Factories and warehouses that keep heavy goods on standing racks need a driverless carrier that fetches a whole rack without a forklift. This is an under-drive lifting robot: it drives beneath a rack, lifts it clear and carries it across an indoor, dry concrete floor. Aisles are tight, so it must travel lengthwise, crosswise and diagonally and turn on the spot, laden. Racks are set down by people and may stand 15 mm to one side.

It charges itself at an existing floor dock and must also accept a hand charger. The battery pack must come out at the side. The robot must stop for people on any side.

It is a middle-priced industrial machine: cost matters, but a stopped robot costs its owner more. The maker is a steel fabricator and machine builder. It builds to order with a few fitters, and cannot pay for moulds or casting patterns.

| Target | Limit |
|---|---|
| Payload | 3,000 kg |
| Rack rails, lengthwise | two, 80 mm wide, 40 mm deep, 595 mm between centres; undersides 600 mm above the floor |
| Rack feet lifted | at least 40 mm |
| Full lift, laden | within 20 s |
| Clear width between rack legs | 1,200 mm |
| Circle swept when turning | 1,800 mm at most |
| Robot's own mass | 950 kg at most |
| Speed lengthwise, laden | at least 1.0 m/s |
| Floor, laden | 5% ramps, 5 mm steps, 30 mm gaps |
| Work per charge | 6 h |
| Dock contacts | 48 V, 110 mm apart, 120 mm above the floor |
| Volume | 60 a year |

## Design

**What the rack and the floor ask**

Laden, the robot weighs 3,850 kg, or 37.8 kN. The lift raises 29.4 kN of payload and about 1.7 kN of deck, 31 kN in all. A 5% ramp pulls back with 3,850 × 9.81 × 0.05 = 1.9 kN. The rails hang at 600 mm and must rise 40 mm, so the deck has to reach at least 640 mm.

**Decisions**

1. **Two steered drive wheels on the centreline, four casters at the corners.** A differential pair cannot go crosswise. Four mecanum wheels would each put 37.8 / 4 = 9.4 kN on small rollers, which also have to climb the steps. Four steered drives need eight motors; two need four. The drive wheels stand 800 mm apart and steer ±120°, so the robot can travel in every direction asked and, with both at 90° and driven opposite ways, turn on the spot. The casters are bought twin-wheel units with 150 mm wheels, rated 1,600 kg rolling. Each carries 6.0 kN, and 8.5 kN on a 5 mm step.

2. **Linked rockers keep the grip in proportion to the load.** Springs fail at one end or the other. Set for 6.9 kN a wheel, they push with 13.8 kN under an empty robot of 8.3 kN and lift it off its casters. Set for 3 kN, they leave 6 kN on the drive wheels laden, so the ramp alone needs a friction of 0.31.
   - Each end therefore stands on two 25 mm S355 rockers, pivoted 220 mm from the centreline, with a caster 118 mm outboard. One inner arm carries the drive unit; the other bears on it through a pin.
   - The drive wheel takes 118/338 of what the frame puts on its end, at any load (about 5% less when the casters trail crosswise), plus the drive unit's own weight. Laden it presses with 6.9 kN, and the ramp needs 1.9 / 13.8 = 0.14 before rolling resistance.
   - The link sees most when a caster trails 55 mm outward: up to 8.5 × 173 / 220 = 6.7 kN. On its 12 mm overhang that bends the 16 mm hardened pin to about 200 MPa.
   - Rubber bushes at the pivots give a little, so both drive wheels and all four casters stand on a warped floor.

3. **The traction reducer inside the wheel.** A 6.4 N·m servo and a 30:1 hub reducer give about 180 N·m. The ramp needs 94 N·m a wheel, and rolling resistance at an assumed 2% another 38 N·m. The step sets the ratio: climbing 5 mm from a standstill takes 365 N·m. At 25:1 the wheel would peak at 320 N·m; at 30:1 it reaches 320 × 30 / 25 = 384 N·m, both before gear losses. A larger servo would not clear the bulkhead when steered crosswise. The wheel is 200 × 64 mm, polyurethane on steel.

4. **The steering gear is also the turntable.** Scrubbing the tyre at standstill needs about 0.6 × 6.9 kN × 16 mm = 66 N·m. A 1.27 N·m servo through 50:1 and 90/18 teeth gives 280 N·m after losses. A crossed roller slewing ring sits inside the gear and takes load and moment. The traction cables rise through its 80 mm bore into a two-turn coil, which winds and unwinds with the steering.

5. **Four ball screws, one motor.** A scissor with 800 mm arms folded to 150 mm needs 31 / tan 10.8° = 163 kN to start. Four separately driven jacks could twist the deck if one stops. One braked 1 kW servo therefore turns the nuts of all four 32 × 10 screws through a planetary stage, shafts and bevel gears, 50:1 in all.
   - The load needs 31 kN × 9.3 mm/s = 290 W. The drive is rated 45 kN.
   - If two jacks carried everything, each would see 15.5 kN against the screw's 33 kN.
   - The screw heads tilt and slide in cup flanges, so they pass hardly any bending. Four 40 mm posts take the side load.
   - Downward force is limited to 9 kN. If that limit is lost, the 60 kN peak, shared by the four jacks, puts 15,000 / (2 × 50.3) = 149 MPa of shear in each 8 mm cross pin.

6. **A ribbed deck.** Two lengthwise ribs, 12 × 55 mm, raise the section's second moment from 0.24 to 2.0 million mm⁴. A plain plate that stiff would be about 31 mm thick and, even without the ribs, about 110 kg heavier, which breaks the mass limit. Two more ribs cross them. Twelve aluminium blocks form two channels 85 mm wide; their 28° slopes lead a misplaced rail in.

7. **A welded box with the battery through its middle.** The pack slides in sideways between two bulkheads, and the lift train runs above it. The frame is S235 plate, mostly 12 to 20 mm, from 42 to 280 mm above the floor. A cast frame would need a pattern. The lift's eleven seats are milled after welding, in one set-up, because the shafts must line up.

8. **Sensing and supply.** Two scanners at opposite corners look through a slot all round the body. Eight pressure-sensitive edges and four stop buttons back them up. Edges on the four faces alone would leave 198 mm uncovered at each cut corner, which leads in diagonal travel. A 150 mm edge there leaves 29 mm on each side of it. It is wired in series with a neighbouring edge, because four more edges need eight inputs and the safety relay has seven free. The 12 mm end caps hold no switch strip, so 29 + 2 × 12 = 53 mm on each side of a corner edge still feels nothing. The 48 V, 105 Ah pack holds 5.0 kWh. The bare dock contacts stay dead until the robot has docked; the hand socket is touch-proof.

**How each family is made at 60 a year**

- Frame plates: laser cut, welded, stress relieved, then drilled and milled, and painted. The top plate's tapped holes and seats wait until after welding.
- Covers, doors and jambs: 2 and 3 mm DC01, laser cut and folded, powder coated. Bend radii equal the thickness.
- Deck: laser cut S355; wells and post holes are milled after the ribs are welded on; zinc plated.
- Rockers: laser cut; tapped, milled and bored with trunnions and eye welded on.
- Jack housings, covers, trunnion blocks and scanner mounts: milled from aluminium flat bar.
- Shafts, hubs, sleeves, posts and gears: turned from bar; the gears are hobbed.
- Blocks and bumper rails: sawn from extruded section.
- Bought: servos, reducers, gearboxes, bevel gears, ball screws, bearings, couplings, casters, tyres, battery, bellows, drives, scanners, cameras and latches.

**Assembly**

1. Finish and paint the frame; fit grommets and cord grips.
2. Link each pair of rockers on the bench and lift it in from below, on shims. Bolt on the casters.
3. Fit each steering carrier onto its pillars, then the wheel fork from below.
4. Stand gearboxes and jacks on dowels and pilots. Lay the half-shell couplings on afterwards. Add the guides.
5. Slide in the battery; fit the electrical panels, drives and harness.
6. Fit skirt, bumpers and shell, then slide the scanners in through their corner notches.
7. Fit the deck last, on level shims picked so that the four jacks carry alike.

For service, the outer cheek and then the wheel come out downward, with the rest of the fork in place. A 12 mm bar through a guide housing props the raised deck.

**Check against the brief**

- Payload 3,000 kg: drives and bearings are sized for it when it is centred on the deck; to be proved by a load test. I estimate 150 MPa in the frame's webs laden and 213 MPa at 1.5 times the payload, against a yield of 235 MPa. That margin is thin: the webs' stress and their welds' fatigue must be worked out before release, and the webs thickened if they fall short. How far off centre the load may stand is also still to be calculated.
- Rack rails: met, 2.5 mm of play each side. Drawing in a laden rack that stands 15 mm off is to be tested.
- Feet lifted: met, deck at 650 mm, so 50 mm. The lowered robot is 540 mm high and passes under.
- Lift time: met by calculation, 140 / 9.3 = 15 s of the 20 s allowed.
- Width: met, 1,070 mm over the bumpers between legs 1,200 mm apart.
- Swept circle: met, 1,654 mm over the corner edges; the limit is 1,800 mm.
- Mass: met, 850 kg of 950 kg.
- Speed: met by calculation, 1.05 m/s lengthwise at the servo's 3,000 rpm. That leaves only 5% in hand and is to be tested. Crosswise the controller holds it to 0.5 m/s.
- Ramps: met by calculation, 94 + 38 = 132 N·m a wheel of about 180 N·m; grip on dusty floors is to be tested.
- Gaps: a caster wheel sinks 1.5 mm into 30 mm; to be tested laden.
- Steps: not shown from a standstill, to be tested laden. Two casters meeting a 5 mm step together need up to 6.5 kN. Climbing from a standstill takes 6.5 + 0.8 kN of rolling resistance = 7.3 kN, or 365 N·m a wheel. The wheels' peak of 384 N·m falls to 360 N·m with the 6% gear loss taken at rated torque. The servo's true peak must be confirmed, or larger caster wheels fitted. The grip this takes, 7.3 / 13.8 = 0.53, has to be tested too; where the floor gives less, the robot must arrive rolling.
- Work per charge: not shown. The pack covers an assumed average draw of 700 W, 6 h × 700 W = 4.2 kWh. Driving laden without a pause takes more: rolling resistance alone is 0.02 × 37.8 kN × 1.05 m/s = 0.8 kW. The buyer must be asked how much of the 6 h is laden driving; if the average then exceeds 700 W, which leaves a sixth of the pack's charge in reserve, the pack must grow.
- Dock contacts: spacing and height met; the pads lie 37 mm behind the bumper's face, so the dock's reach is to be tested. Hand charger: met by the 48 V, 50 A socket between the pads.
- Battery out at the side: met, but 48 kg needs a trolley at rail height.
- Stopping for people: **missed for someone lying flat and, crosswise, for someone in the way of a carried rack's legs**, otherwise to be tested. The scanners look out between 282 and 320 mm, so they miss someone lying flat. The cameras are not safety devices, so only the bumper edges, 35 mm deep, protect that person, and a stop from full speed takes about 0.3 m. At each cut corner two stretches of 53 mm, one on each side of the corner edge, feel nothing; an edge bent round the corner must close them. Crosswise, a carried rack's legs stand about 65 mm outside the bumpers, so they reach a person first, and they block part of the scanners' view. Protection round them has yet to be designed. Before release the scanners must look out below 200 mm, the thickness of the lying test body in ISO 3691-4, and so move outside the frame, which fills that height. Whether two can see every side from there, and still pass between the rack legs and keep within the turning circle, must be checked. The model still has the scanners at their present height.
- Volume: no moulds or patterns are needed for 60 a year. The deck blocks' section needs an extrusion die, to be priced against milling them from bar.
- Cost: not costed; bought parts and shop hours must be added up before release.

design.py (build123d, millimetres) builds the pieces and their assembly, and ends with product, the parts list, where each made piece names the folder of its shop programs. Its other words: bodies: what moves as one, the first standing still; joins: how the copies of a body hold; joints: a tree, each at 0 in the pose drawn; stops: copies that meet at the end of a range; loops: pins that close a linkage; couples: gears, screws, belts and cables; rolls: how it runs on the floor; cables: drawn only; order: each copy with the way it comes from, and how far; show: about six seconds of the product at work; along: threaded on before the wire is fixed; slings: cloth or cord fast to two bodies; carries: the load of its use; yearly: how many are made in a year; spec: the ratings, loads, sizes and flows of such a product; drives: what moves each axis; tools: tool points with their payload. Part 1 of 6:

FILE: design.py
"""Under-drive lifting mobile robot for 3000 kg: two steered drive wheels and four casters on linked rockers, a deck on four ball screw jacks."""

import math
from functools import cache

from build123d import *


# ---------------------------------------------------------------- patterns and frames


def quad(x, y, cx=0, cy=0):
    """The four corners of a rectangle about cx, cy."""
    return [(cx + x, cy - y), (cx + x, cy + y), (cx - x, cy + y), (cx - x, cy - y)]


def polar(r, angle):
    return r * math.cos(math.radians(angle)), r * math.sin(math.radians(angle))


def ring(diameter, count, start=0):
    """A bolt circle."""
    return [polar(diameter / 2, start + k * 360 / count) for k in range(count)]


def opposed(points):
    """Points and their twins half a turn round the robot's centre."""
    return [*points, *((-x, -y) for x, y in points)]


def wall(x, y, turn):
    """An upright face through x, y: X to the right as seen from outside, Y up from the floor, Z outward."""
    return Pos(x, y) * Rot(0, 0, turn) * Rot(90, 0, 0)


def lying(heading):
    """A level shaft: Z along the heading, X up."""
    return Rot(0, 0, heading + 180) * Rot(0, -90, 0)


def spot(frame, x=0, y=0, z=0):
    """Where a point of a frame lies."""
    return (frame * Pos(x, y, z)).position


def plan(frames, points):
    """Where points of several frames lie, seen from above."""
    return [tuple(spot(frame, *p))[:2] for frame in frames for p in points]


HOME = [Location()]
BOTH = [Location(), Rot(0, 0, 180)]  # most pieces stand twice, half a turn apart
FLIP = Rot(180, 0, 0)

# ---------------------------------------------------------------- sizes: body and covers

HALF_LENGTH, HALF_WIDTH, CORNER = 680, 500, 100
HALF_FACET = CORNER / math.sqrt(2)
SHEET, JAMB_SHEET, FRAME_SHEET = 2, 3, 6  # bends have an inside radius of one thickness
SEAM, LEAD_IN = 0.2, 0.8
PLATE_EDGE, SHEET_EDGE = 0.5, 0.3  # cut edges are broken so far: milled on the deck and the end panels, brushed on other large blanks
GRIP, PIN_GRIP, SLEEVE_GRIP = 0.02, 0.03, 0.08  # interference of a pressed ring or key, of a pin, of a turned sleeve
CLINCH_HOLE = 5.4  # for an M4 clinch nut
SKIRT_Z, SHELF_Z, SHELL_Z, TOP_Z = 42, 282, 320, 485
BEVEL_INSET, BEVEL_ANGLE = 18, 52
WAIST_INSET, WAIST_SCANNER_CUT = 100, 80
WAIST_HOLE, WAIST_HOLES = 6, [(-33, 303), (33, 303)]  # above the display
SIDES = [wall(0, -HALF_WIDTH, 0), wall(0, HALF_WIDTH, 180)]
ENDS = [wall(HALF_LENGTH, 0, 90), wall(-HALF_LENGTH, 0, 270)]  # display end, charging end
CORNERS = [wall(x, y, 45 + 90 * k) for k, (x, y) in enumerate(quad(HALF_LENGTH - CORNER / 2, HALF_WIDTH - CORNER / 2))]
SCANNER_CORNERS = CORNERS[::2]

WINDOW_WIDTH, WINDOW_TOP, PANE_WIDTH, PANE_TOP, PANE = 94, 183, 120, 188, 3
PANE_SCREWS = quad(54, 60, 0, 118)  # the lower two also hold the rail of the corner's safety edge
SCANNER_NOTCH, SCANNER_NOTCH_Z, SCANNER_COVER_WIDTH, SCANNER_COVER_Z = 104, 202, 132, 198  # a scanner slides out through the notch, on its mount
SCANNER_COVER_SCREWS = quad(60, 31, 0, 239)
PANEL_SIZE, PANEL_RADIUS, PANEL_Z = (300, 183), 3, 168
PANEL_OPENING, PANEL_OPENING_Z = (250, 160), 165
PANEL_SCREWS = quad(141, 81, 0, PANEL_Z)
CHARGE_Z, CHARGE_PITCH, CHARGE_FACE, CHARGE_RADIUS = 120, 110, (210, 54), 18
CHARGE_DEPTH, CHARGE_POCKET, CONTACT, SOCKET_RISE = 22, (66, 40, 10), (56, 30, 5), 8
CHARGE_STUDS = [(-113, 0), (113, 0)]
DISPLAY_FACE, DISPLAY_BODY = (210, 150), (194, 134)
SIDE_SHELF_SCREWS = [(x, -420) for x in (-480, -200, 200, 480)]
END_SHELF_SCREWS = [(605, y) for y in (-200, 200)]

BUMPER_Z, BUMPER_HEIGHT, BUMPER_DEPTH, BUMPER_CAP = 58, 28, 35, 12
SIDE_BUMPER, END_BUMPER, CORNER_BUMPER = 1150, 790, 150
RAIL_ROOT, RAIL_FACE, RAIL_DEPTH = 18, 19.4, 6  # dovetail of the safety edge
SIDE_RAIL_SCREWS = [(u, BUMPER_Z) for u in (-520, -260, 260, 520)]
END_RAIL_SCREWS = [(u, BUMPER_Z) for u in (-340, 0, 340)]
SIDE_LEAD, END_LEAD, LEAD_HOLE = (310, BUMPER_Z), (180, BUMPER_Z), 9

DOOR_GAP, DOOR_FLANGE, DOOR_DEPTH = 1.5, 18, 26
PIVOT_INSET, PIVOT_DEPTH, PIVOT_PIN, DOOR_SWING, TONGUE_PLAY = 10, 11, 5, 92, 0.3
JAMB_RIM, JAMB_KEEPER, JAMB_LAP = 18, 12, 4
DOOR_Z = 393.5
PIVOT_HOLE, PIVOT_SEAT, HINGE_BLOCK, DOOR_PIN, SHORT_PIN = 7, PIVOT_PIN - PIN_GRIP, (24, 16), 20, 10
DOOR_BUSH, DOOR_BUSH_PLAY = (11, 4), 0.05  # flange and length; the flange is as thick as the door's gap
TIE_LUG, TIE_SLOT, TIE_INSET, CAMERA_TIE_X = (16, 20), (6, 3), 45, -120  # a camera's lead is tied beside the camera and on both sides of the hinge
JAMB_TIE_Y, LOOP_DEPTH = -28, 85
SIDE_DOOR, END_DOOR, BATTERY_DOOR, FLAP = (476, 117), (652, 117), (327, 184), (198, 52)  # openings
BATTERY_DOOR_AT, FLAP_AT = (-3.5, 169), (-356, 397)
BATTERY_TAB, HEEL_RELIEF = (20, 140), 1.5  # the corners beside the tab stand back, to swing past the skirt
LATCH_RECESS, LATCH_INSET, BATTERY_LATCH_INSET, LATCH_PIVOT, LATCH_SWING = (28, 90), 48, 54, (26, -9), 45
LATCH_WELL, LATCH_SCREWS = (28, 82), [(-20, 0), (20, 0)]
CAMERA_WINDOW, CAMERA_RADIUS, CAMERA_RISE = (58, 54), 12, 14.5
CAMERA_SCREWS = [(-36, 0), (36, 0)]
KNOB_AT = (80, 0)
CATCH_AT, CATCH, PORT_AT, PORT_HOLE, RELEASE_AT = (58, 0), (6, 30), (-20, 0), (16, 14), (20, 0)
STOP_AT, STOP_HOLE, STOP_RIM = [(-500, 395), (500, 395)], 64, 68
BUTTON_AT, BUTTON_THREAD, BUTTON_HOLE = [(-410, 395), (-350, 395)], 22, 22.3  # IEC 60947-5-1 22 mm mounting hole
LIGHT_SLOT, LIGHT_OFFSET, LIGHT_Z = (14, 92), 24, 393
LENS_BODY, LENS_POCKET, LIGHT_BOARD = (26, 114, 12), (14, 84, 4), (22, 112, 1.6)
LIGHT_SCREWS, LIGHT_PLUG, LENS_THREAD, LENS_PROUD = [(0, -50), (0, 50)], (0, -40), 7.5, 0.5
LIGHTS = [CORNERS[k] * Pos(side * LIGHT_OFFSET, LIGHT_Z) for k, side in ((0, -1), (0, 1), (1, -1), (1, 1), (2, -1), (3, 1))]
ANTENNA_OFFSET, ANTENNA_Z, ANTENNA_STUD = 25, 385, 12
ANTENNAS = [CORNERS[k] * Pos(side * ANTENNA_OFFSET, ANTENNA_Z) for k, side in ((2, 1), (3, -1))]
STOPS = [side * Pos(p) for side in SIDES for p in STOP_AT]
UPPER_DOORS = [face * Pos(0, DOOR_Z) for face in (*SIDES, *ENDS)]
BATTERY_DOORS = [side * Pos(BATTERY_DOOR_AT) for side in SIDES]
FLAP_PLACE = SIDES[0] * Pos(FLAP_AT)
BUTTONS = [*(SIDES[1] * Pos(p) for p in BUTTON_AT), FLAP_PLACE * Pos(*RELEASE_AT, -DOOR_DEPTH)]  # reset, start, brake release
DOORS = [*zip(UPPER_DOORS, (SIDE_DOOR, SIDE_DOOR, END_DOOR, END_DOOR)), *((at, BATTERY_DOOR) for at in BATTERY_DOORS), (FLAP_PLACE, FLAP)]
LATCHES = [at * Pos(size[0] / 2 - (LATCH_INSET if k < 4 else BATTERY_LATCH_INSET), 0) for k, (at, size) in enumerate(DOORS[:6])]
CAMERAS = [at * Pos(0, CAMERA_RISE) for at in UPPER_DOORS]
SHELL_POSTS, SHELL_POST = quad(165, 378) + quad(555, 245), 20

# ---------------------------------------------------------------- sizes: deck

DECK_SIZE, DECK_RADIUS, DECK_TOP, DECK, FACING = (1260, 840), 100, 510, 15, 3
DECK_Z = DECK_TOP - FACING - DECK
STROKE = 140
OVERTRAVEL = 3  # from each end of the stroke to its hard stop
WELL_GAP, LEDGE_Z = 8, 448
BLOCK_LENGTH, BLOCK_WIDTH, BLOCK_RISE, BLOCK_GAP, CHANNEL, CHANNEL_SPAN = 80, 55, 30, 395, 85, 510
BLOCK_SCREWS = [(-25, -6), (25, -6)]
CHANNEL_Y = (CHANNEL_SPAN + CHANNEL) / 2
BLOCKS = [Pos(k * (BLOCK_GAP + BLOCK_LENGTH), y + side * (CHANNEL + BLOCK_WIDTH) / 2) * Rot(0, 0, 90 + 90 * side)
          for k in (-1, 0, 1) for y in (-CHANNEL_Y, CHANNEL_Y) for side in (-1, 1)]
JACK_AT, GUIDE_AT = quad(300, 325), quad(400, 195)
FLANGE_SCREWS = ring(80, 4)
EYE_AT, EYE_BORE, EYE_DEPTH = quad(187.5, 187.5) + [(0, -CHANNEL_Y), (0, CHANNEL_Y)], 50, 8
GUIDE_BORE, GUIDE_BORE_DEPTH, FACING_HOLE = 30, 5, 21
POST_BUSH, POST_BUSH_FLANGE, POST_PLAY = 22, 4, 0.5  # a post hangs in the deck with so much play, sideways and up
GUIDE_WELL, POST_HOLE = GUIDE_BORE_DEPTH + POST_BUSH_FLANGE, POST_BUSH + 2 * POST_PLAY
BELLOWS, PLEATS, PLEAT_DEPTH, BELLOWS_FRAME = (616, 406, 86), 6, 20, 5
BELLOWS_SCREWS, BELLOWS_LUG = quad(400, 379) + quad(589, 150) + [(0, -379), (0, 379)], 22  # inside the pleats
BELLOWS_MAGNET, BELLOWS_MAGNETS = 8, quad(400, 401) + quad(611, 232) + [(0, -401), (0, 401)]
JUNCTION_AT, JUNCTION_SCREWS = (-70, 0), [(-42, 0), (42, 0)]
# The ribs hold the laden deck's sag to 0.6 mm and its slope at the posts to 2.2 mrad at most
RIB_DEPTH, RIB_TIP, LONG_RIB_Y, CROSS_RIB_X = 55, 20, 262, 238
LONG_RIB, CROSS_RIB = (580, 420), (375, 290)  # half the length, and half of what has the full depth
RIB_HOLE, RIB_HOLE_AT = 16, (60, -28)

# ---------------------------------------------------------------- sizes: frame

PLATE, TOP_PLATE, AXLE_PLATE = 12, 15, 20
FRAME_TOP = SHELF_Z - SHEET
UNDER_TOP = FRAME_TOP - TOP_PLATE
SEAT = 2  # the lift's eleven seats are milled so deep into the welded top plate, in one set-up with their pilot bores and dowel holes
SEAT_Z = FRAME_TOP - SEAT
DOWEL, LIFTING_HOLES, LIFTING_THREAD = (8, 20), quad(420, 372), 16  # the lifting holes take eye bolts
TOP_WINDOW, TOP_WINDOWS = (84, 166), [(0, -170), (0, 170)]
WALL_WINDOW_Z, SIDE_WINDOW, END_WINDOW, END_WINDOW_U = 132, (290, 104), (190, 104), 265
CASTER_HEIGHT = 200
AXLE_TOP = CASTER_HEIGHT + AXLE_PLATE
FLOOR_Z = SKIRT_Z + PLATE
TUNNEL, BULKHEAD_HALF, SIDE_PLATE_SPAN, END_PLATE_HALF = 168, 450, (212, 575), 395
WEB_Y, WEB_ARCH, STOP_RIB_X = 278, 12, 438
WEB_ARCH_RADII = (5, 30, 8)  # foot and run-out at the axle plate, corner at the far end
AIR_HOLE, AIR_HOLES = (120, 180), [(0, y) for y in (-260, 0, 260)]
GUSSET_REACH, GUSSET_NOSE = 200, 20
AXLE_WINDOW, AXLE_WINDOW_Y = (160, 148), 372
BATTERY_RAIL, BATTERY_RAIL_X, RAIL_RAMP = (20, 40), 100, (24, 6)
BATTERY_Z = FLOOR_Z + BATTERY_RAIL[1]
BATTERY, BATTERY_FOOT, BATTERY_Y = (280, 600, 150), (250, 660, 4), -40
BATTERY_SCREWS = [(way * BATTERY_RAIL_X, BATTERY_Y - BATTERY[1] / 2 - 15) for way in (1, -1)]
CLEAT_NOSE, CLEAT_HEEL, CLEAT_HEIGHT, CLEAT_PLAY = 20, 25, 20, 0.8
BATTERY_PLAY, BATTERY_GUIDE_SPAN, BATTERY_GUIDE_TAPER = 1, (-440, 160), (50, 12)
BATTERY_KEY, BATTERY_KEY_Z = (10, 250), (6, 20)  # a rib on the pack's -X side; only the guide on that side lies high enough to pass it
BATTERY_GUIDE_Z = (BATTERY_Z + 10, BATTERY_Z + BATTERY_KEY_Z[1] + 4)
BATTERY_STOP = (-148, -358)  # the rib meets this screw before the pack's middle leaves the rails
POWER_PANEL_Y, POWER_PANEL_SCREWS = 340, [(-BATTERY_RAIL_X, 362), (BATTERY_RAIL_X, 362)]
HATCHES, HATCH = quad(503, 323), 56
CABLE_HOLES, CABLE_HOLE = [(142, 283), (-142, 283), *opposed([(510, 205), (400, -322)])], 44
BETWEEN_Z = 242  # level of the cables between the rockers and the top plate
END_WAY, END_WAY_X = (644, 150), 596  # cables from an end panel rise here, and turn there to pass the trunnion block
CHARGE_WAY, CHARGE_WAY_X, CHARGE_WAY_Y = 26, 258, (248, 320)  # the charging leads pass a web and the bulkhead
CORD_GRIP, CORD_GRIP_X = (19, 25, 12), 618  # bore, outside and width; the grips hang the charging and signal leads clear of the rockers
CORD_GRIPS = [(-CORD_GRIP_X, END_WAY[1]), (-440, CHARGE_WAY_Y[0]), (CORD_GRIP_X, END_WAY[1] - 4), (-CORD_GRIP_X, 4 - END_WAY[1])]

# ---------------------------------------------------------------- sizes: wheels

CASTER_AT, CASTER_WHEEL, CASTER_TRAIL, CASTER_TREAD, CASTER_GAP = quad(520, 338), 150, 55, 42, 6
CASTER_PLATE, CASTER_SCREWS = 145, quad(60, 60)
CASTERS = [Pos(x, y) * Rot(0, 0, 0 if x > 0 else 180) for x, y in CASTER_AT]
DRIVE_X, WHEEL, TREAD = 400, 200, 64
DRIVES = [turn * Pos(DRIVE_X, 0) for turn in BOTH]
AXLE = Pos(0, 0, WHEEL / 2) * Rot(90, 0, 0)  # Z away from the motor, Y up
HUB, HUB_BORE, HUB_FLANGE, HUB_WEB = 170, 150, 84, 17
CHEEK, CHEEK_IN, CHEEK_WIDTH, CLEARANCE, FORK_TOP = 20, 36, 150, 30, 208
CHEEK_OUT = CHEEK_IN + CHEEK
OUTER_CHEEK_FOOT, OUTER_CHEEK_EAR, OUTER_CHEEK_BORE = 42, (156, 22), 44
CHEEK_Y, CHEEK_DOWEL, CHEEK_DOWEL_RISE = CHEEK_IN + CHEEK / 2, (8, 32), 14
DOWEL_M6, KEEPER = 0.01, (10.5, 20, 2)  # an m6 dowel in an H7 hole draws out with 8 kN at most; ISO 7089 washer
CHEEK_SCREWS, OUTER_CHEEK_SCREWS, MOTOR_CHEEK_DOWELS, OUTER_CHEEK_DOWELS = ([(-x, y), (x, y)] for x, y in ((50, CHEEK_Y), (66, -CHEEK_Y), (66, CHEEK_Y), (53, -CHEEK_Y)))
CLAMP_PORT, CLAMP_DEPTH, CLAMP_WALL = 8, 9, 4  # the key's way to a reducer's clamp screw: its size, behind the servo's flange, beside the shaft
CABLE_SLOT = (44, 94, 25)  # width, length, offset toward the motor
SADDLE, SADDLE_Y, SADDLE_RAMP, SADDLE_SCREWS = (76, 62, 4), 2, (34, 12, 19), [(-30, 0), (30, 0)]  # the ramp: width, where it tops out, height
COIL_RADIUS, COIL_TOP, STAY_REACH = 70, 423, 62  # the traction cables' coil above the slewing ring
STAY, STAY_SCREWS, STAY_SLOTS, STAY_SENSOR, SENSOR_REACH = (32, 174, 36), [(-8, -24), (8, -24)], [(0, 130), (0, 146)], (0, 162), 22  # width, height, foot
WHEEL_SCREWS, HUB_REDUCER_SCREWS = ring(68, 6), ring(126, 6)
TRACTION_RATIO, STEERING_REDUCER, STEERING_RANGE = 30, 50, 120
MODULE, GEAR_TEETH, PINION_TEETH, GEAR_FACE, PINION_FACE, BACKLASH = 2.5, 90, 18, 20, 22, 0.12
GEAR_WEB, GEAR_HEIGHT, GEAR_STEP = 20, 44, 200
PINION_X = MODULE * (GEAR_TEETH + PINION_TEETH) / 2
PINION_Z, PINION_BORE = FORK_TOP + GEAR_HEIGHT - GEAR_FACE - 1, 16
SLEW_BORE, SLEW_RACE, SLEW_OUTSIDE, SLEW_HEIGHT, SLEW_SPIGOT = 80, 140, 180, 25, 96
SLEW_OUTER_SCREWS, SLEW_INNER_SCREWS = ring(162, 8, 22.5), ring(118, 6)
DRIVE_PLATE, DRIVE_PLATE_Z, DRIVE_PLATE_SPAN, DRIVE_PLATE_HALF, DRIVE_PLATE_WAIST = 15, 255, (-146, 172), 156, (130, 130)
DRIVE_PLATE_TOP = DRIVE_PLATE_Z + DRIVE_PLATE
STEERING_PILOT, STEERING_SCREWS, STEERING_REDUCER_HEIGHT = 50, quad(31, 31, PINION_X, 0), 82
STOP_PIN, STOP_PINS = (16, 60), [polar(125, side * 47.5) for side in (-1, 1)]  # the dog meets them at 126 degrees
DOG, DOG_Z, DOG_DEPTH, LIMIT_RADIUS = (12, 50), 10, 18, 100
LIMIT_MARK, STEERING_OVERRUN = (14, 20, 12), 6  # a slot in the gear's rim frees a switch's whole face from 123.7 degrees to beyond the stop
LIMIT_AT = [polar(LIMIT_RADIUS, side * (180 - STEERING_RANGE - STEERING_OVERRUN)) for side in (-1, 1)]
PILLAR_AT, PILLAR, PILLAR_SEAT = quad(112, 122), 44, 2
# servos: frame, length, pilot, bolt circle, screw, shaft, shaft length
TRACTION_SERVO, STEERING_SERVO, LIFT_SERVO = (130, 152, 110, 145, 8, 22, 32), (60, 105, 50, 70, 4, 14, 30), (80, 168, 70, 90, 6, 19, 35)

# ---------------------------------------------------------------- sizes: rockers

# Each end stands on two rockers, with a caster outboard of each pivot; their inner arms are linked, and carry the drive unit.
# So the drive wheel takes 118 / 338 of what that end bears, empty or laden, and the three wheels follow the floor without shedding load.
# Laden: 6.9 kN on each drive wheel and 6.0 kN on each caster; 8.5 kN on a caster that stands on a 5 mm step.
ROCKER, ROCKER_Y, ROCKER_SWING, ROCKER_GAP = 25, 220, 2.6, 3  # the swing gives a drive wheel 10 mm and a caster 5 mm either way
ROCKER_UNDER, ROCKER_Z = AXLE_TOP - ROCKER, AXLE_TOP - ROCKER / 2
TRUNNION_BLOCK, TRUNNION_BLOCK_X, TRUNNION_SCREWS, TRUNNION_SHIM = (50, 100, 95), (215, 630), [(0, -40), (0, 40)], 1.5
TRUNNION_BLOCKS = [turn * Pos(x, side * ROCKER_Y) for turn in BOTH for side in (-1, 1) for x in TRUNNION_BLOCK_X]
ROCKER_SPAN = [x + way * (TRUNNION_BLOCK[0] / 2 + ROCKER_GAP) for x, way in zip(TRUNNION_BLOCK_X, (1, -1))]
RUBBER_BUSH, BUSH_CORE = (30, 60, 50), (38, 52)  # bore, outside and length; outside and length of its inner sleeve
TRUNNION, TRUNNION_SLOT, TRUNNION_ROOT, TRUNNION_WASHER = 40, 50, 1, (38, 6)
WING, WING_CUT, WING_GAP, CASTER_SEAT = (430, 412), 16, 6, (444, 260)  # the corner of each that lies toward the battery
FORK_ROOM, FORK_RIM, FORK_KNEE, FORK_HORN = 272, 175, 30, (130, 150, 168)  # a horn: its tip, and the mouth between the two
ARM_GAP, JIG_HOLE, JIG_HOLES_X = 5, 9, (330, 420, 510)
LINK_X, LINK_EYE, LINK_PIN, LINK_PIN_REACH, LINK_NOTCH = 604, (48, 15), (16, 60), 12, (24, 20)
LINK_BEARING, LINK_BALL = (30, 10), (25, 14)  # GE 16 C: outside and width of each ring
LINK_PLAY = 0.04  # of the pin's ground end in the ball

# ---------------------------------------------------------------- sizes: lift

SHAFT_Z, SHAFT, SHAFT_KEY, BOX_REACH = 330, 20, (6, 6, 22), 92
COUPLING, JAW_RING, SPIDER, JAW_RIM, JAW_BORE = (55, 26), (1, 6), 18, 54, 32  # a hub: its grip on the shaft, and the ring beyond the shaft's end
JAW_GAP = SPIDER + 2 * JAW_RING[1]
JACKS = [Pos(x, y) * Rot(0, 0, 0 if x > 0 else 180) for x, y in JACK_AT]
JACK_INPUT = Pos(0, 0, SHAFT_Z) * lying(180)
JACK_HALF, JACK_NOSE, JACK_HEIGHT, JACK_CHAMBER, JACK_CHAMBER_Z = 65, 75, 92, 110, 22
JACK_TOP, JACK_COVER = SEAT_Z + JACK_HEIGHT, 16
JACK_PILOT, JACK_DOWELS, JACK_NIPPLE_Z, TUBE_FLANGE, SHIM, END_FLOAT = 64, [(-62, 0)], 72, (72, 2.5), 0.5, 0.1
JACK_SCREWS, CARTRIDGE_SCREWS, NUT_SCREWS = quad(53, 53), ring(74, 4, 45), ring(65, 4, 45)
THRUST_BEARING, THRUST_Z, THRUST_SHOULDER = (45, 75, 20), 7, 68  # 32009; its cage has the shoulder's bore, 4.5 deep, to itself
TOP_BEARING = (80, 96, 8)  # crossed rollers: it bears the drive's whole pull when the deck meets its lower stop or a prop
PINION_BEARING, HUB_BEARING = (20, 42, 12), (25, 52, 15)  # 6004 and 6205
THRUST_SEAT, PINION_SEAT = THRUST_BEARING[1], PINION_BEARING[1] - GRIP  # the thrust seat is H7: its standing ring slides in, and the load keeps it on the shoulder
HUB_SEAT = (HUB_BEARING[1], HUB_BEARING[2] + 0.5)  # H7: the standing ring slides, so the cheek comes off by hand
CARTRIDGE_SPIGOT, CARTRIDGE_SPAN, CARTRIDGE_BORE_DEPTH, BEVEL_NOSE = 58, (62, 110), 30, 34
BEVEL_BACK_Z, SLEEVE_SEAT, NUT_Z, NUT_BODY, NUT_FLANGE = 366, 52, 382, 50, 14
SCREW_DIAMETER, SCREW_LEAD, SCREW_END_Z, SCREW_JOURNAL = 32, 10, 229, 10
LIFT_FLANGE, LIFT_FLANGE_HUB, LIFT_FLANGE_HEIGHT, LIFT_FLANGE_FLOOR, LEVEL_SHIM = 100, 50, 34, 4, 1.5
HEAD_BEARING, SLIDE_WASHER, HEAD_FLOAT = (SCREW_JOURNAL, 30, 9.5), (18, 32, 1.5), 1  # GE 10 AW and ISO 6525: a screw's head tilts and slides in its flange
CROSS_PIN, CROSS_PIN_Z, CROSS_PIN_HOLE = (8, LIFT_FLANGE_HUB), 10, 9.5  # hardened; 150 MPa in shear at the drive's peak force
LIFT_FLANGE_Z = DECK_Z - LEVEL_SHIM - LIFT_FLANGE_HEIGHT
SCREW_TOP = LIFT_FLANGE_Z + LIFT_FLANGE_HEIGHT - LIFT_FLANGE_FLOOR - SLIDE_WASHER[2] - HEAD_BEARING[2]
BEVEL_TEETH, BEVEL_FACE, BEVEL_BACKLASH = 20, 16, 0.08
BEVEL_RATIO, LIFT_REDUCER, LIFT_MOTOR_X = 2, 25, 130
BOX_FOOT, BOX_SCREWS, BOX_DOWELS = (100, 130, 12), quad(38, 55), [(0, -55), (0, 55)]
SPLITTERS = [turn * Pos(0, -JACK_AT[1][1]) * Rot(0, 0, 90) for turn in BOTH]
CROSS_SHAFT = JACK_AT[1][1] - 2 * (BOX_REACH + JAW_GAP)
PINION_SHAFT_END = JACK_AT[0][0] - BOX_REACH - JAW_GAP
GUIDE_POST, GUIDE_SEAT, GUIDE_BUSH, GUIDE_SCREWS, COLLAR = 40, 46, (30, 52, 4), ring(82, 4, 45), (52, 8)  # a bush: length in its seat, flange
GUIDE_HEAD, GUIDE_RECESS, GUIDE_ROOT, GUIDE_FOOT, GUIDE_PILOT, GREASE_GROOVE = (64, 10), 3, 2, (98, 12), (62, 6), (42, 3)
POST_END_Z, POST_TOP = 238, DECK_Z - POST_PLAY
POST_HEAD_Z = POST_TOP - GUIDE_HEAD[1]
GUIDE_HEIGHT = POST_HEAD_Z - OVERTRAVEL - SEAM - GUIDE_BUSH[2] - SEAT_Z
GUIDE_SHOULDER = POST_END_Z + STROKE + OVERTRAVEL + SEAM + GUIDE_BUSH[2] - SEAT_Z
LIFT_LIMIT_Z = POST_END_Z - COLLAR[1] / 2 + STROKE - SEAT_Z
PROP_HOLE, PROP_Z = 12.2, LIFT_LIMIT_Z - 11  # for a 12 mm bar under the raised post
WASHER = (26, 5)

# ---------------------------------------------------------------- sizes: electrics

SCANNER, SCANNER_DEPTH, SCANNER_Z, SCANNER_BODY, SCANNER_SCREWS, SCANNER_SEAT = 100, 75, 240, 44, quad(42, 42), 42
SCANNERS = [corner * Pos(0, 0, -SCANNER_DEPTH) * Rot(-90, 0, 0) for corner in SCANNER_CORNERS]  # -Y looks out
MOUNT_LIP, MOUNT_SCREWS, MOUNT_THREAD, MOUNT_FOOT, MOUNT_PLATE = (8, 16), [(-30, -10), (30, -10)], 15, 26, 8
MOUNT_EDGE = Pos(0, -SCANNER / 2) * Rot(90, 0, 0)  # the edge of the axle plate, in a scanner's frame
MODULE_SCREWS = [(-76, 0), (76, 0)]
TRACTION_DRIVES, STEERING_DRIVES = ([turn * Pos(152, y, FRAME_TOP) for turn in BOTH] for y in (-95, -155))
LIFT_DRIVE, CONVERTER = (turn * Pos(152, -212, FRAME_TOP) for turn in BOTH)
CONTROL_PANEL, CONTROL_PANEL_AT = (178, 312), (-156, -100)
CONTROLLER_AT, CONTROLLER_SCREWS = (-156, -160), quad(78, 60)
BOARD_AT, BOARD, BOARD_SCREWS, STANDOFF = (-156, 0), (160, 100, 1.6), quad(74, 44), 10
BOARD_Z = FRAME_TOP + STANDOFF
BOARD_PORTS = {**{name: (17 * k - 60, -40) for k, name in enumerate(["supply", "coil", *(f"light {n}" for n in range(1, 7))])},
               **{name: (17 * k - 60, 40) for k, name in enumerate(["bus", "start", *(f"limit {n}" for n in range(1, 7))])}, "deck": (72, 0)}
BRIDGE, BRIDGE_Y, BRIDGE_Z, BRIDGE_POSTS = (940, 28, 14), 244, 388, [(-330, 0), (330, 0)]
BRIDGE_SLOT, BRIDGE_SLOTS = (6, 12), [(x, 0) for x in range(-450, 451, 100)]
BRIDGES = [Pos(0, side * BRIDGE_Y) for side in (-1, 1)]
DIN_RAIL_AT, DIN_RAIL, DIN_RAIL_SCREWS = (152, 152), 208, [(0, -96), (0, 96)]
SAFETY_RELAY_Y, SWITCH_Y, BUS_BLOCK_Y = -52, -1, 50
STAYS = [*(at * Pos(-STAY_REACH, -COIL_RADIUS - 7, DRIVE_PLATE_TOP) for at in DRIVES), Pos(170, -LONG_RIB_Y - 30, FRAME_TOP) * Rot(0, 0, 180)]  # the last carries the lift's lower sensor
SPEAKER_AT, SPEAKER_SCREWS = HATCHES[1], [(-53, 0), (53, 0)]
POWER_FACE = wall(0, POWER_PANEL_Y, 180)
POWER_Z, POWER_PITCH, POWER_SCREWS, TERMINAL_V, TERMINAL_TOP = 152, 40, [(0, -39), (0, 39)], 25, 30
POWER_COLUMNS = {"main fuse": -3, "isolator": -1.5, "main contactor": 0, "control fuse": 1, "charge fuse": 2, "charge contactor": 3}
BUS_BAR, LUG, LUG_REACH = (18, 3), (16, 2), 35  # widths and thicknesses
POWER_FIXINGS = [(POWER_PITCH * column, POWER_Z + v) for column in POWER_COLUMNS.values() for _, v in POWER_SCREWS]
POWER_PLACES = {name: POWER_FACE * Pos(POWER_PITCH * column, POWER_Z) for name, column in POWER_COLUMNS.items()}

# ---------------------------------------------------------------- sizes: screws

PITCH = {3: 0.5, 4: 0.7, 5: 0.8, 6: 1, 8: 1.25, 10: 1.5, 12: 1.75, 16: 2}
CLEAR = {3: 3.4, 4: 4.5, 5: 5.5, 6: 6.6, 8: 9, 10: 11, 12: 13.5, 16: 17.5}
SUNK = 2.24  # ISO 10642 head, in diameters
CAP, FLAT_HEAD, BUTTON_HEAD = "ISO4762", "ISO10642", "ISO7380"
# All are set with medium thread locker, except those in plastics.
SCREWS = {
    "Caster screw": (CAP, 10, 25), "Hub reducer screw": (CAP, 6, 25), "Traction servo screw": (CAP, 8, 25), "Wheel screw": (CAP, 8, 20),
    "Cheek screw": (CAP, 10, 25), "Outer ring screw": (CAP, 8, 30), "Inner ring screw": (CAP, 8, 30), "Steering reducer screw": (CAP, 5, 20),
    "Steering servo screw": (CAP, 4, 20), "Washer screw": (FLAT_HEAD, 6, 16), "Pillar screw": (CAP, 12, 70),
    "Jack screw": (CAP, 8, 120), "Cartridge screw": (CAP, 6, 20), "Nut screw": (CAP, 6, 40), "Gearbox screw": (CAP, 8, 25),
    "Lift servo screw": (CAP, 6, 20), "Guide screw": (CAP, 8, 25), "Collar screw": (FLAT_HEAD, 10, 25), "Post screw": (FLAT_HEAD, 10, 35),
    "Deck screw": (FLAT_HEAD, 8, 30), "Block screw": (CAP, 8, 30), "Bellows screw": (FLAT_HEAD, 4, 12),
    "Junction screw": (CAP, 4, 12), "Shelf screw": (BUTTON_HEAD, 5, 12), "Rail screw": (FLAT_HEAD, 5, 20), "Panel screw": (BUTTON_HEAD, 5, 12),
    "Pane screw": (BUTTON_HEAD, 4, 8), "Corner rail screw": (FLAT_HEAD, 4, 16), "Scanner cover screw": (BUTTON_HEAD, 4, 6), "Shell screw": (CAP, 8, 55), "Latch screw": (CAP, 3, 10),
    "Camera screw": (CAP, 3, 8), "Knob screw": (BUTTON_HEAD, 4, 8), "Light screw": (CAP, 3, 8),
    "Contact screw": (FLAT_HEAD, 5, 16), "Scanner screw": (CAP, 5, 50), "Battery screw": (CAP, 8, 16), "Module screw": (CAP, 5, 12),
    "Board screw": (CAP, 3, 8), "Power screw": (CAP, 4, 8), "Bridge screw": (CAP, 8, 120), "Outer cheek screw": (CAP, 10, 40),
    "Saddle screw": (BUTTON_HEAD, 4, 12), "Stay screw": (CAP, 5, 12), "Mount screw": (CAP, 5, 20), "Terminal screw": (CAP, 8, 16), "Battery stop screw": (CAP, 6, 20),
    "Trunnion screw": (FLAT_HEAD, 8, 25), "Trunnion block screw": (CAP, 10, 110),
}

# ---------------------------------------------------------------- features that many pieces share


def level(z):
    return Plane.XY.offset(z)


def under(z):
    """The face that looks down at height z; its Y is the piece's -Y."""
    return Plane((0, 0, z), (1, 0, 0), (0, 0, -1))


def octagon(x, y, cut):
    return [(x - cut, -y), (x, cut - y), (x, y - cut), (x - cut, y), (cut - x, y), (-x, y - cut), (-x, cut - y), (cut - x, -y)]


def inset(shape, by):
    """An octagon's x, y and cut, drawn in all round."""
    return shape[0] - by, shape[1] - by, shape[2] - by * (2 - math.sqrt(2))


def outline(by=0):
    """The body seen from above, drawn in all round."""
    return octagon(*inset((HALF_LENGTH, HALF_WIDTH, CORNER), by))


def setback(angle, t=SHEET):
    """From a bend's outside corner to where its radius starts."""
    return 2 * t * math.tan(math.radians(angle / 2))


def fold(start, ahead, up, length, angle, t=SHEET):
    """A bend from the outer face at start, away from up. Gives the next flange's outer face, with Y leading away from the bend."""
    at = Plane(start, Vector(ahead).cross(Vector(up)), up)
    with BuildSketch(Plane(start, at.x_dir, at.y_dir)) as section:
        Rectangle(length, t, align=(Align.CENTER, Align.MIN))
    revolve(section.sketch, Axis(at.from_local_coords((0, 0, -2 * t)), -at.x_dir), angle)
    cos, sin = polar(1, angle)
    return Plane(at.from_local_coords((0, 2 * t * sin, 2 * t * (cos - 1))), at.x_dir, at.y_dir * sin + at.z_dir * cos)


def flange(start, ahead, up, length, angle, reach, t=SHEET):
    """A bend and the plain flange after it; reach is measured from the outside corner."""
    face = fold(start, ahead, up, length, angle, t)
    with BuildSketch(face) as sketch:
        Rectangle(length, reach - setback(angle, t), align=(Align.CENTER, Align.MIN))
    extrude(sketch.sketch, -t)
    return face


def holes(face, spots, diameter, depth):
    """Flat-bottomed or through holes."""
    with BuildSketch(face) as sketch:
        with Locations(*spots):
            Circle(diameter / 2)
    extrude(sketch.sketch, -depth, mode=Mode.SUBTRACT)


def sunk(face, spots, section):
    """A turned cutter of section (r, z), sunk at each spot."""
    tool = Solid.revolve(Face(Wire.make_polygon([(r, 0, z) for r, z in section])), 360, Axis.Z)
    with Locations(*[face.location * Pos(p) for p in spots]):
        add(tool, mode=Mode.SUBTRACT)


def tap_drill(size, depth):
    """Diameter and depth of the hole under a blind thread."""
    return round(size - PITCH[size] + 0.01, 1), depth + 2 * PITCH[size]


def blind(face, spots, diameter, depth, point=140):
    """Holes that end in the drill's point."""
    r = diameter / 2
    sunk(face, spots, [(0, 0), (r, 0), (r, -depth), (0, -depth - r * math.tan(math.radians(90 - point / 2)))])


def tapped(face, spots, size, depth):
    blind(face, spots, *tap_drill(size, depth))
    holes(face, spots, size, depth)


def countersunk(face, spots, size, depth):
    r, head = CLEAR[size] / 2, SUNK * size / 2
    sunk(face, spots, [(0, 0), (head, 0), (r, r - head), (r, -depth), (0, -depth)])


def lead_in(face, diameter):
    """The chamfer at the mouth of a milled bore."""
    sunk(face, [(0, 0)], [(0, 0), (diameter / 2 + LEAD_IN, 0), (diameter / 2, -LEAD_IN), (0, -LEAD_IN)])


def half_section(outside, inside=(), edge=0.5):
    """Corners (r, z) of a turned piece from its steps (diameter, from, to), with a lead-in chamfer on each sharp edge that a tool reaches."""
    low, high = outside[0][1], outside[-1][2]
    corners = [(d / 2, z) for d, *span in outside for z in span]
    bore = [(d / 2, z) for d, *span in inside for z in span]
    if not bore or bore[0][1] > low:
        bore = [(0, low), *([(0, bore[0][1])] if bore else []), *bore]
    if bore[-1][1] < high:
        bore += [*([(0, bore[-1][1])] if bore[-1][0] else []), (0, high)]
    hidden = [Vector(r, z) for r, z in bore if r < 20 and low < z < high]
    corners = [Vector(p) for p in corners + bore[::-1]]
    out = []
    for a, b, c in zip(corners[-1:] + corners, corners, corners[1:] + corners[:1]):
        if edge and b.X and b not in hidden and (b - a).cross(c - b).Z > 0 and min((b - a).length, (c - b).length) > 2.2 * edge:
            out += [b + (a - b).normalized() * edge, b + (c - b).normalized() * edge]
        else:
            out.append(b)
    return [(round(p.X, 4), round(p.Y, 4)) for p in out]


def turned(section, mode=Mode.ADD, root=None):
    """Revolves corners (r, z) about Z; root: a corner and the radius that it gets."""
    with BuildSketch(Plane.XZ) as sketch:
        Polygon(*section, align=None)
        if root:
            fillet(sketch.vertices().sort_by_distance(root[0])[0], root[1])
    revolve(sketch.sketch, Axis.Z, mode=mode)


def lathe_piece(section):
    with BuildPart() as part:
        turned(section)
    return part.part


def block(size, z, radius=0, at=(0, 0), mode=Mode.ADD):
    """A rectangle of size, extruded from z[0] to z[1]."""
    with BuildSketch(level(z[0])) as sketch:
        with Locations(*(at if isinstance(at, list) else [at])):
            RectangleRounded(*size[:2], radius) if radius else Rectangle(*size[:2])
    extrude(sketch.sketch, z[1] - z[0], mode=mode)


def boss(diameter, z, at=(0, 0), mode=Mode.ADD):
    """A circle, extruded from z[0] to z[1]."""
    with BuildSketch(level(z[0])) as sketch:
        with Locations(*(at if isinstance(at, list) else [at])):
            Circle(diameter / 2)
    extrude(sketch.sketch, z[1] - z[0], mode=mode)


def key_floor(shaft, key):
    """From the shaft's axis to the floor of a DIN 6885 keyway."""
    return shaft / 2 - key[1] / 2 - 0.5


def keyed(shaft, key, middle, mode):
    """A round-ended key on the +X side of a shaft along Z, or its P9 keyway."""
    with BuildSketch(Plane.YZ.offset(key_floor(shaft, key))) as sketch:
        with Locations((0, middle)):
            SlotOverall(key[2], key[0] - GRIP * (mode == Mode.SUBTRACT), rotation=90)
    extrude(sketch.sketch, key[1], mode=mode)


def key_top(shaft, key):
    """From the axis to the floor of the hub's keyway."""
    return key_floor(shaft, key) + key[1] + 0.3


def hub_keyway(shaft, key, z):
    block((key_top(shaft, key), key[0]), z, at=(key_top(shaft, key) / 2, 0), mode=Mode.SUBTRACT)


def half_tooth(pitch, r, backlash):
    """Half the angle of an involute tooth of 20 degrees at radius r."""
    pressure = math.radians(20)
    roll = math.acos(min(pitch * math.cos(pressure) / r, 1))
    return math.degrees((math.pi * MODULE / 2 - backlash) / (2 * pitch) + math.tan(pressure) - pressure - math.tan(roll) + roll)


def gear_outline(teeth):
    """Involute spur teeth; the first stands on +X."""
    pitch = MODULE * teeth / 2
    base, root, tip = pitch * math.cos(math.radians(20)), pitch - 1.25 * MODULE, pitch + MODULE

    def half(r):
        return half_tooth(pitch, r, BACKLASH)

    start, step = max(base, root), 360 / teeth
    radii = [start + (tip - start) * k / 4 for k in range(5)]
    with BuildLine() as tooth:
        for side in (-1, 1):
            Spline([polar(r, side * half(r)) for r in radii])
            if base > root:
                Line(polar(root, side * half(base)), polar(base, side * half(base)))
        ThreePointArc([polar(tip, side * half(tip)) for side in (-1, 0, 1)])
        ThreePointArc([polar(root, a) for a in (half(root), step / 2, step - half(root))])
    return Face(Wire([edge.rotate(Axis.Z, k * step) for k in range(teeth) for edge in tooth.edges()]))


# ---------------------------------------------------------------- skirt

SCANNER_ROOM = SCANNER + 6


def make_side_skirt():
    """Long wall with its two corner wings and the shelf under the scanner slot."""
    side, bend_z = Plane(SIDES[0]), SHELF_Z - 2 * SHEET
    half = HALF_LENGTH - CORNER - setback(45)
    with BuildPart() as part:
        with BuildSketch(side):
            with Locations((0, SKIRT_Z)):
                Rectangle(2 * half, bend_z - SKIRT_Z, align=(Align.CENTER, Align.MIN))
            with Locations(BATTERY_DOOR_AT):
                Rectangle(*BATTERY_DOOR, mode=Mode.SUBTRACT)
                with Locations((-BATTERY_DOOR[0] / 2, 0)):
                    Rectangle(*BATTERY_TAB, align=(Align.MAX, Align.CENTER), mode=Mode.SUBTRACT)
        extrude(amount=-SHEET)
        for way, corner in ((1, CORNERS[0]), (-1, CORNERS[3])):
            fold((way * half, -HALF_WIDTH, (SKIRT_Z + bend_z - SHEET) / 2), (way, 0, 0), side.z_dir, bend_z - SHEET - SKIRT_Z, 45)
            near, far = -way * (HALF_FACET - setback(45)), way * (HALF_FACET - 1)
            with BuildSketch(Plane(corner)):
                Polygon(*[(near, SKIRT_Z), (far, SKIRT_Z), (far, FRAME_TOP - 0.4), (near + 4 * way, FRAME_TOP - 0.4), (near, bend_z - SHEET)][::way], align=None)
                with Locations((0, SKIRT_Z)):
                    RectangleRounded(WINDOW_WIDTH, 2 * (WINDOW_TOP - SKIRT_Z), 8, mode=Mode.SUBTRACT)
                if way > 0:
                    with Locations((0, SHELF_Z)):
                        RectangleRounded(SCANNER_NOTCH, 2 * (SHELF_Z - SCANNER_NOTCH_Z), 5, mode=Mode.SUBTRACT)
            extrude(amount=-SHEET)
            holes(Plane(corner), PANE_SCREWS + (SCANNER_COVER_SCREWS if way > 0 else []), CLINCH_HOLE, SHEET)
        fold((0, -HALF_WIDTH, bend_z), (0, 0, 1), side.z_dir, 2 * (half - SHEET), 90)
        with BuildSketch(level(SHELF_Z)):
            Polygon(*outline(), align=None)
            with Locations((0, 2 * SHEET - HALF_WIDTH)):
                Rectangle(2 * HALF_LENGTH, WAIST_INSET - SHEET, align=(Align.CENTER, Align.MIN), mode=Mode.INTERSECT)
            with Locations(plan(SCANNERS[:1], [(0, 0)])):
                Rectangle(SCANNER_ROOM, 4 * SCANNER_DEPTH, rotation=45, mode=Mode.SUBTRACT)
            with Locations((HALF_LENGTH, CORNER - HALF_WIDTH)):
                Circle(CORNER / 2, mode=Mode.SUBTRACT)
        extrude(amount=-SHEET)
        holes(level(SHELF_Z), SIDE_SHELF_SCREWS, CLEAR[5], SHEET)
        holes(side, SIDE_RAIL_SCREWS, CLEAR[5], SHEET)
        holes(side, [SIDE_LEAD], LEAD_HOLE, SHEET)
    return part.part


def make_end_skirt():
    end, bend_z = Plane(ENDS[0]), SHELF_Z - 2 * SHEET
    half, inner = HALF_WIDTH - CORNER - SHEET - SEAM, HALF_LENGTH - WAIST_INSET - SHEET
    cut = inset((HALF_LENGTH, HALF_WIDTH, CORNER), WAIST_INSET + SHEET)[2]
    with BuildPart() as part:
        with BuildSketch(end):
            with Locations((0, SKIRT_Z)):
                Rectangle(2 * (HALF_WIDTH - CORNER - 1), bend_z - SKIRT_Z, align=(Align.CENTER, Align.MIN))
            with Locations((0, PANEL_OPENING_Z)):
                RectangleRounded(*PANEL_OPENING, 6, mode=Mode.SUBTRACT)
        extrude(amount=-SHEET)
        fold((HALF_LENGTH, 0, bend_z), (0, 0, 1), end.z_dir, 2 * half, 90)
        with BuildSketch(level(SHELF_Z)):
            outer = HALF_LENGTH - 2 * SHEET
            Polygon((outer, -half), (outer, half), (inner - cut, half), (inner, half - cut), (inner, -half), align=None)
            with Locations(plan(SCANNERS[:1], [(0, 0)])):
                Rectangle(SCANNER_ROOM, 4 * SCANNER_DEPTH, rotation=45, mode=Mode.SUBTRACT)
        extrude(amount=-SHEET)
        holes(level(SHELF_Z), END_SHELF_SCREWS, CLEAR[5], SHEET)
        holes(end, END_RAIL_SCREWS + PANEL_SCREWS, CLEAR[5], SHEET)
        holes(end, [END_LEAD], LEAD_HOLE, SHEET)
    return part.part

def make_corner_pane():
    with BuildPart() as part:
        block((PANE_WIDTH, PANE_TOP - SKIRT_Z), (0, PANE), 3, (0, (PANE_TOP + SKIRT_Z) / 2))
        holes(level(PANE), PANE_SCREWS, CLEAR[4], PANE)
    return part.part


def make_scanner_cover():
    with BuildPart() as part:
        block((SCANNER_COVER_WIDTH, SHELF_Z - SCANNER_COVER_Z), (0, SHEET), 3, (0, (SHELF_Z + SCANNER_COVER_Z) / 2))
        holes(level(SHEET), SCANNER_COVER_SCREWS, CLEAR[4], SHEET)
    return part.part


DISPLAY_CUT = [v + 2 * SEAM for v in DISPLAY_BODY], 2, PANEL_Z  # size, corner radius and height
CHARGE_CUT = [v + 2 * SEAM for v in CHARGE_FACE], CHARGE_RADIUS + SEAM, CHARGE_Z


def end_panel(opening, radius, z, edge):
    with BuildPart() as part:
        block(PANEL_SIZE, (0, SHEET), PANEL_RADIUS, (0, PANEL_Z))
        block(opening, (0, SHEET), radius, (0, z), Mode.SUBTRACT)
        if edge:
            chamfer(part.edges().group_by(Axis.Z)[-1], edge)
        holes(level(SHEET), PANEL_SCREWS, CLEAR[5], SHEET)
    return part.part


def make_display_panel(edge=SHEET_EDGE):
    return end_panel(*DISPLAY_CUT, edge)


def make_charge_panel(edge=SHEET_EDGE):
    with BuildPart() as part:
        add(end_panel(*CHARGE_CUT, edge))
        holes(level(SHEET), [(u, CHARGE_Z + v) for u, v in CHARGE_STUDS], 4, SHEET)
    return part.part


CONTACT_AT = [(-CHARGE_PITCH / 2, 0), (CHARGE_PITCH / 2, 0)]
CONTACT_SCREWS, CHARGE_BODY, CHARGE_LEAD_HOLE, SOCKET_THREAD = [(-19, 0), (19, 0)], (240, 64), 12, 25
CONTACT_TAPS = [(u + du, v) for u, v in CONTACT_AT for du, _ in CONTACT_SCREWS]


def make_charge_block():
    """Insulator with a pocket for each contact and the socket for charging by hand between them."""
    floor = SHEET + 1 - CHARGE_POCKET[2]
    with BuildPart() as part:
        block(CHARGE_BODY, (-CHARGE_DEPTH, 0))
        block(CHARGE_FACE, (0, SHEET + 1), CHARGE_RADIUS)
        block(CHARGE_POCKET, (floor, SHEET + 1), 8, CONTACT_AT, Mode.SUBTRACT)
        holes(level(floor), CONTACT_AT, CHARGE_LEAD_HOLE, CHARGE_DEPTH)
        holes(level(floor), CONTACT_TAPS, 5, CHARGE_DEPTH)
        holes(level(0), CHARGE_STUDS, CLEAR[4], CHARGE_DEPTH)
        holes(level(SHEET + 1), [(0, SOCKET_RISE)], SOCKET_THREAD, 2 * CHARGE_DEPTH)
    return part.part


def make_charge_contact():
    with BuildPart() as part:
        block(CONTACT, (0, CONTACT[2]), 5)
        countersunk(level(CONTACT[2]), CONTACT_SCREWS, 5, CONTACT[2])
    return part.part


RAIL_SECTION = [(-RAIL_ROOT / 2, 0), (RAIL_ROOT / 2, 0), (RAIL_FACE / 2, RAIL_DEPTH - 2), (RAIL_ROOT / 2 - 1, RAIL_DEPTH),
                (1 - RAIL_ROOT / 2, RAIL_DEPTH), (-RAIL_FACE / 2, RAIL_DEPTH - 2)]


def rail_length(bumper):
    return bumper - 2 * BUMPER_CAP


def edge_rail(bumper, screws, lead=None, size=5):
    with BuildPart() as part:
        with BuildSketch(Plane.YZ):
            Polygon(*RAIL_SECTION, align=None)
        extrude(amount=rail_length(bumper) / 2, both=True)
        countersunk(level(RAIL_DEPTH), [(u, 0) for u, _ in screws], size, RAIL_DEPTH)
        if lead:
            holes(level(RAIL_DEPTH), [(lead[0], 0)], LEAD_HOLE, RAIL_DEPTH)
    return part.part


def make_side_rail():
    return edge_rail(SIDE_BUMPER, SIDE_RAIL_SCREWS, SIDE_LEAD)


def make_end_rail():
    return edge_rail(END_BUMPER, END_RAIL_SCREWS, END_LEAD)


def make_corner_rail():
    """Lies on the corner pane and shares its lower screws."""
    return edge_rail(CORNER_BUMPER, PANE_SCREWS[::3], size=4)


def safety_edge(length):
    """Bought: hollow rubber profile with its switch strip and end caps."""
    with BuildPart() as part:
        for x, reach, less in ((-length / 2, BUMPER_CAP, 0), (length / 2, -BUMPER_CAP, 0), (BUMPER_CAP - length / 2, rail_length(length), 0.7)):
            with BuildSketch(Plane.YZ.offset(x)) as section:
                Rectangle(BUMPER_HEIGHT - 2 * less, BUMPER_DEPTH - less, align=(Align.CENTER, Align.MIN))
                fillet(section.vertices().group_by(Axis.Y)[-1], 12 - less)
                if less:
                    Polygon(*RAIL_SECTION, align=None, mode=Mode.SUBTRACT)
                    with Locations((0, 21)):
                        Circle(9, mode=Mode.SUBTRACT)
            extrude(amount=reach)
    return part.part


# ---------------------------------------------------------------- shell

WELL = [v + 2 * WELL_GAP for v in DECK_SIZE]
WELL_RADIUS = DECK_RADIUS + WELL_GAP
MITRE = math.tan(math.radians(22.5))
TOP_INSET = BEVEL_INSET + setback(BEVEL_ANGLE)
SHELL_OPENINGS = [(UPPER_DOORS[:2], SIDE_DOOR), (UPPER_DOORS[2:], END_DOOR), ([FLAP_PLACE], FLAP), (LIGHTS, LIGHT_SLOT)]
SHELL_HOLES = [(STOPS, STOP_HOLE), (BUTTONS[:2], BUTTON_HOLE), (ANTENNAS, ANTENNA_STUD + 0.5)]


def shell_wall(facets, first, last):
    """The top ring between two of its eight corners, and the walls that hang from it by their bevelled shoulder. Seams are welded and ground flush."""
    slope = BEVEL_INSET / math.cos(math.radians(BEVEL_ANGLE)) - setback(BEVEL_ANGLE) - setback(90 - BEVEL_ANGLE)
    height = TOP_Z - BEVEL_INSET * math.tan(math.radians(BEVEL_ANGLE)) - SHELL_Z
    outer, inner = ([outline(by)[k] for k in range(first, last + 1)] for by in (TOP_INSET, CORNER))
    with BuildPart() as part:
        with BuildSketch(level(TOP_Z)):
            Polygon(*outer, *inner[::-1], align=None)
            RectangleRounded(*WELL, WELL_RADIUS, mode=Mode.SUBTRACT)
        extrude(amount=-SHEET)
        for facet, half in facets:
            top, low = half - TOP_INSET * MITRE - 0.5, half - 1.1
            bevel = fold(spot(facet, 0, TOP_Z, -TOP_INSET), Plane(facet).z_dir, (0, 0, 1), 2 * top, BEVEL_ANGLE)
            with BuildSketch(bevel):
                Polygon((-top, 0), (top, 0), (low, slope), (-low, slope), align=None)
            extrude(amount=-SHEET)
            flange(bevel.from_local_coords((0, slope)), bevel.y_dir, bevel.z_dir, 2 * low, 90 - BEVEL_ANGLE, height)
        for places, size in SHELL_OPENINGS:
            with BuildSketch(*map(Plane, places)):
                RectangleRounded(*size, 2)
        for places, diameter in SHELL_HOLES:
            with BuildSketch(*map(Plane, places)):
                Circle(diameter / 2)
        extrude(amount=-SHEET, mode=Mode.SUBTRACT)
    return part.part


def make_near_shell():
    return shell_wall([(SIDES[0], HALF_LENGTH - CORNER), (CORNERS[3], HALF_FACET), (CORNERS[0], HALF_FACET)], -2, 1)


def make_far_shell():
    return shell_wall([(SIDES[1], HALF_LENGTH - CORNER), (CORNERS[1], HALF_FACET), (CORNERS[2], HALF_FACET)], 2, 5)


def make_end_shell():
    return shell_wall([(ENDS[0], HALF_WIDTH - CORNER)], 1, 2)


def waist_corners():
    """The waist's outer face, from the near side round to the far one."""
    x, y, cut = inset((HALF_LENGTH, HALF_WIDTH, CORNER), WAIST_INSET)
    return opposed([(x - WAIST_SCANNER_CUT, -y), (x, WAIST_SCANNER_CUT - y), (x, y - cut), (x - cut, y)])


def make_shell_floor():
    """Roof of the scanner slot, with a lug over each post"""
    with BuildPart() as part:
        with BuildSketch():
            Polygon(*outline(SHEET + 0.1), align=None)
            offset(Face(Wire.make_polygon(waist_corners())), -3 * SHEET, mode=Mode.SUBTRACT)
            for x, y in SHELL_POSTS:
                toward = (0, math.copysign(SHELL_POST, y)) if abs(y) > HALF_WIDTH - 2 * WAIST_INSET else (math.copysign(SHELL_POST, x), 0)
                SlotCenterPoint((x + toward[0], y + toward[1]), (x, y), SHELL_POST + 8)
        extrude(amount=SHEET)
        holes(level(SHEET), SHELL_POSTS, CLEAR[8], SHEET)
    return part.part


WAIST_HEIGHT = SHELL_Z - SHELF_Z - 0.5


def make_side_waist():
    (right, y), *_, (left, _) = waist_corners()
    z = SHELL_Z - WAIST_HEIGHT / 2
    with BuildPart() as part:
        block((right - left - 2 * setback(45), SHEET), (SHELL_Z - WAIST_HEIGHT, SHELL_Z), at=((left + right) / 2, y + SHEET / 2))
        for way, x in ((1, right), (-1, left)):
            reach = (HALF_LENGTH - WAIST_INSET - abs(x)) * math.sqrt(2) - 1
            flange((x - way * setback(45), y, z), (way, 0, 0), (0, -1, 0), WAIST_HEIGHT, 45, reach)
    return part.part


def make_end_waist():
    _, (x, low), (_, high), *_ = waist_corners()
    with BuildPart() as part:
        block((SHEET, high - low - 2), (SHELL_Z - WAIST_HEIGHT, SHELL_Z), at=(x - SHEET / 2, (low + high) / 2))
    return part.part


def make_display_waist():
    with BuildPart() as part:
        add(make_end_waist())
        holes(Plane(ENDS[0]).offset(-WAIST_INSET), WAIST_HOLES, WAIST_HOLE, SHEET)
    return part.part


def make_well_wall():
    """Half of the rolled wall round the deck."""
    with BuildPart() as part:
        with BuildSketch(level(LEDGE_Z)):
            RectangleRounded(*[v + 2 * SHEET for v in WELL], WELL_RADIUS + SHEET)
            RectangleRounded(*WELL, WELL_RADIUS, mode=Mode.SUBTRACT)
            with Locations((SEAM / 2, 0)):
                Rectangle(WELL[0], 2 * WELL[1], align=(Align.MIN, Align.CENTER), mode=Mode.INTERSECT)
        extrude(amount=TOP_Z - SHEET - LEDGE_Z)
    return part.part


def make_ledge():
    """Floor of the well, on which the bellows stands."""
    with BuildPart() as part:
        with BuildSketch():
            RectangleRounded(*[v + 4 * SHEET for v in WELL], WELL_RADIUS + 2 * SHEET)
            Polygon(*octagon(*inset(BELLOWS, 13)), align=None, mode=Mode.SUBTRACT)
        extrude(amount=SHEET)
    return part.part


SHELL_POST_WALL = 5


def post(length):
    with BuildPart() as part:
        boss(SHELL_POST, (0, length))
        holes(level(length), [(0, 0)], SHELL_POST - 2 * SHELL_POST_WALL, length)
    return part.part


def make_shell_post():
    return post(SHELL_Z - FRAME_TOP)


def make_light_lens():
    depth = LENS_BODY[2]
    with BuildPart() as part:
        block(LENS_BODY, (-SHEET - depth, -SHEET))
        block([v - 2 * SEAM for v in LIGHT_SLOT], (-SHEET, LENS_PROUD), 2)
        block(LENS_POCKET, (-SHEET - depth, LENS_POCKET[2] - SHEET - depth), 4, mode=Mode.SUBTRACT)
        tapped(under(-SHEET - depth), LIGHT_SCREWS, 3, LENS_THREAD)
    return part.part


def make_light_board():
    with BuildPart() as part:
        block(LIGHT_BOARD, (0, LIGHT_BOARD[2]))
        holes(level(LIGHT_BOARD[2]), LIGHT_SCREWS, 3.2, LIGHT_BOARD[2])
    return part.part


# ---------------------------------------------------------------- doors


def pivot(opening):
    """Where a door's pins stand, from the middle of its opening."""
    return DOOR_GAP + PIVOT_INSET - opening[0] / 2


def pin_holes(opening, half):
    """The outer face of each flange, half above and below the middle, and the pin's spot on it."""
    return [(Plane((0, way * half, 0), (1, 0, 0), (0, way, 0)), (pivot(opening), way * PIVOT_DEPTH)) for way in (-1, 1)]
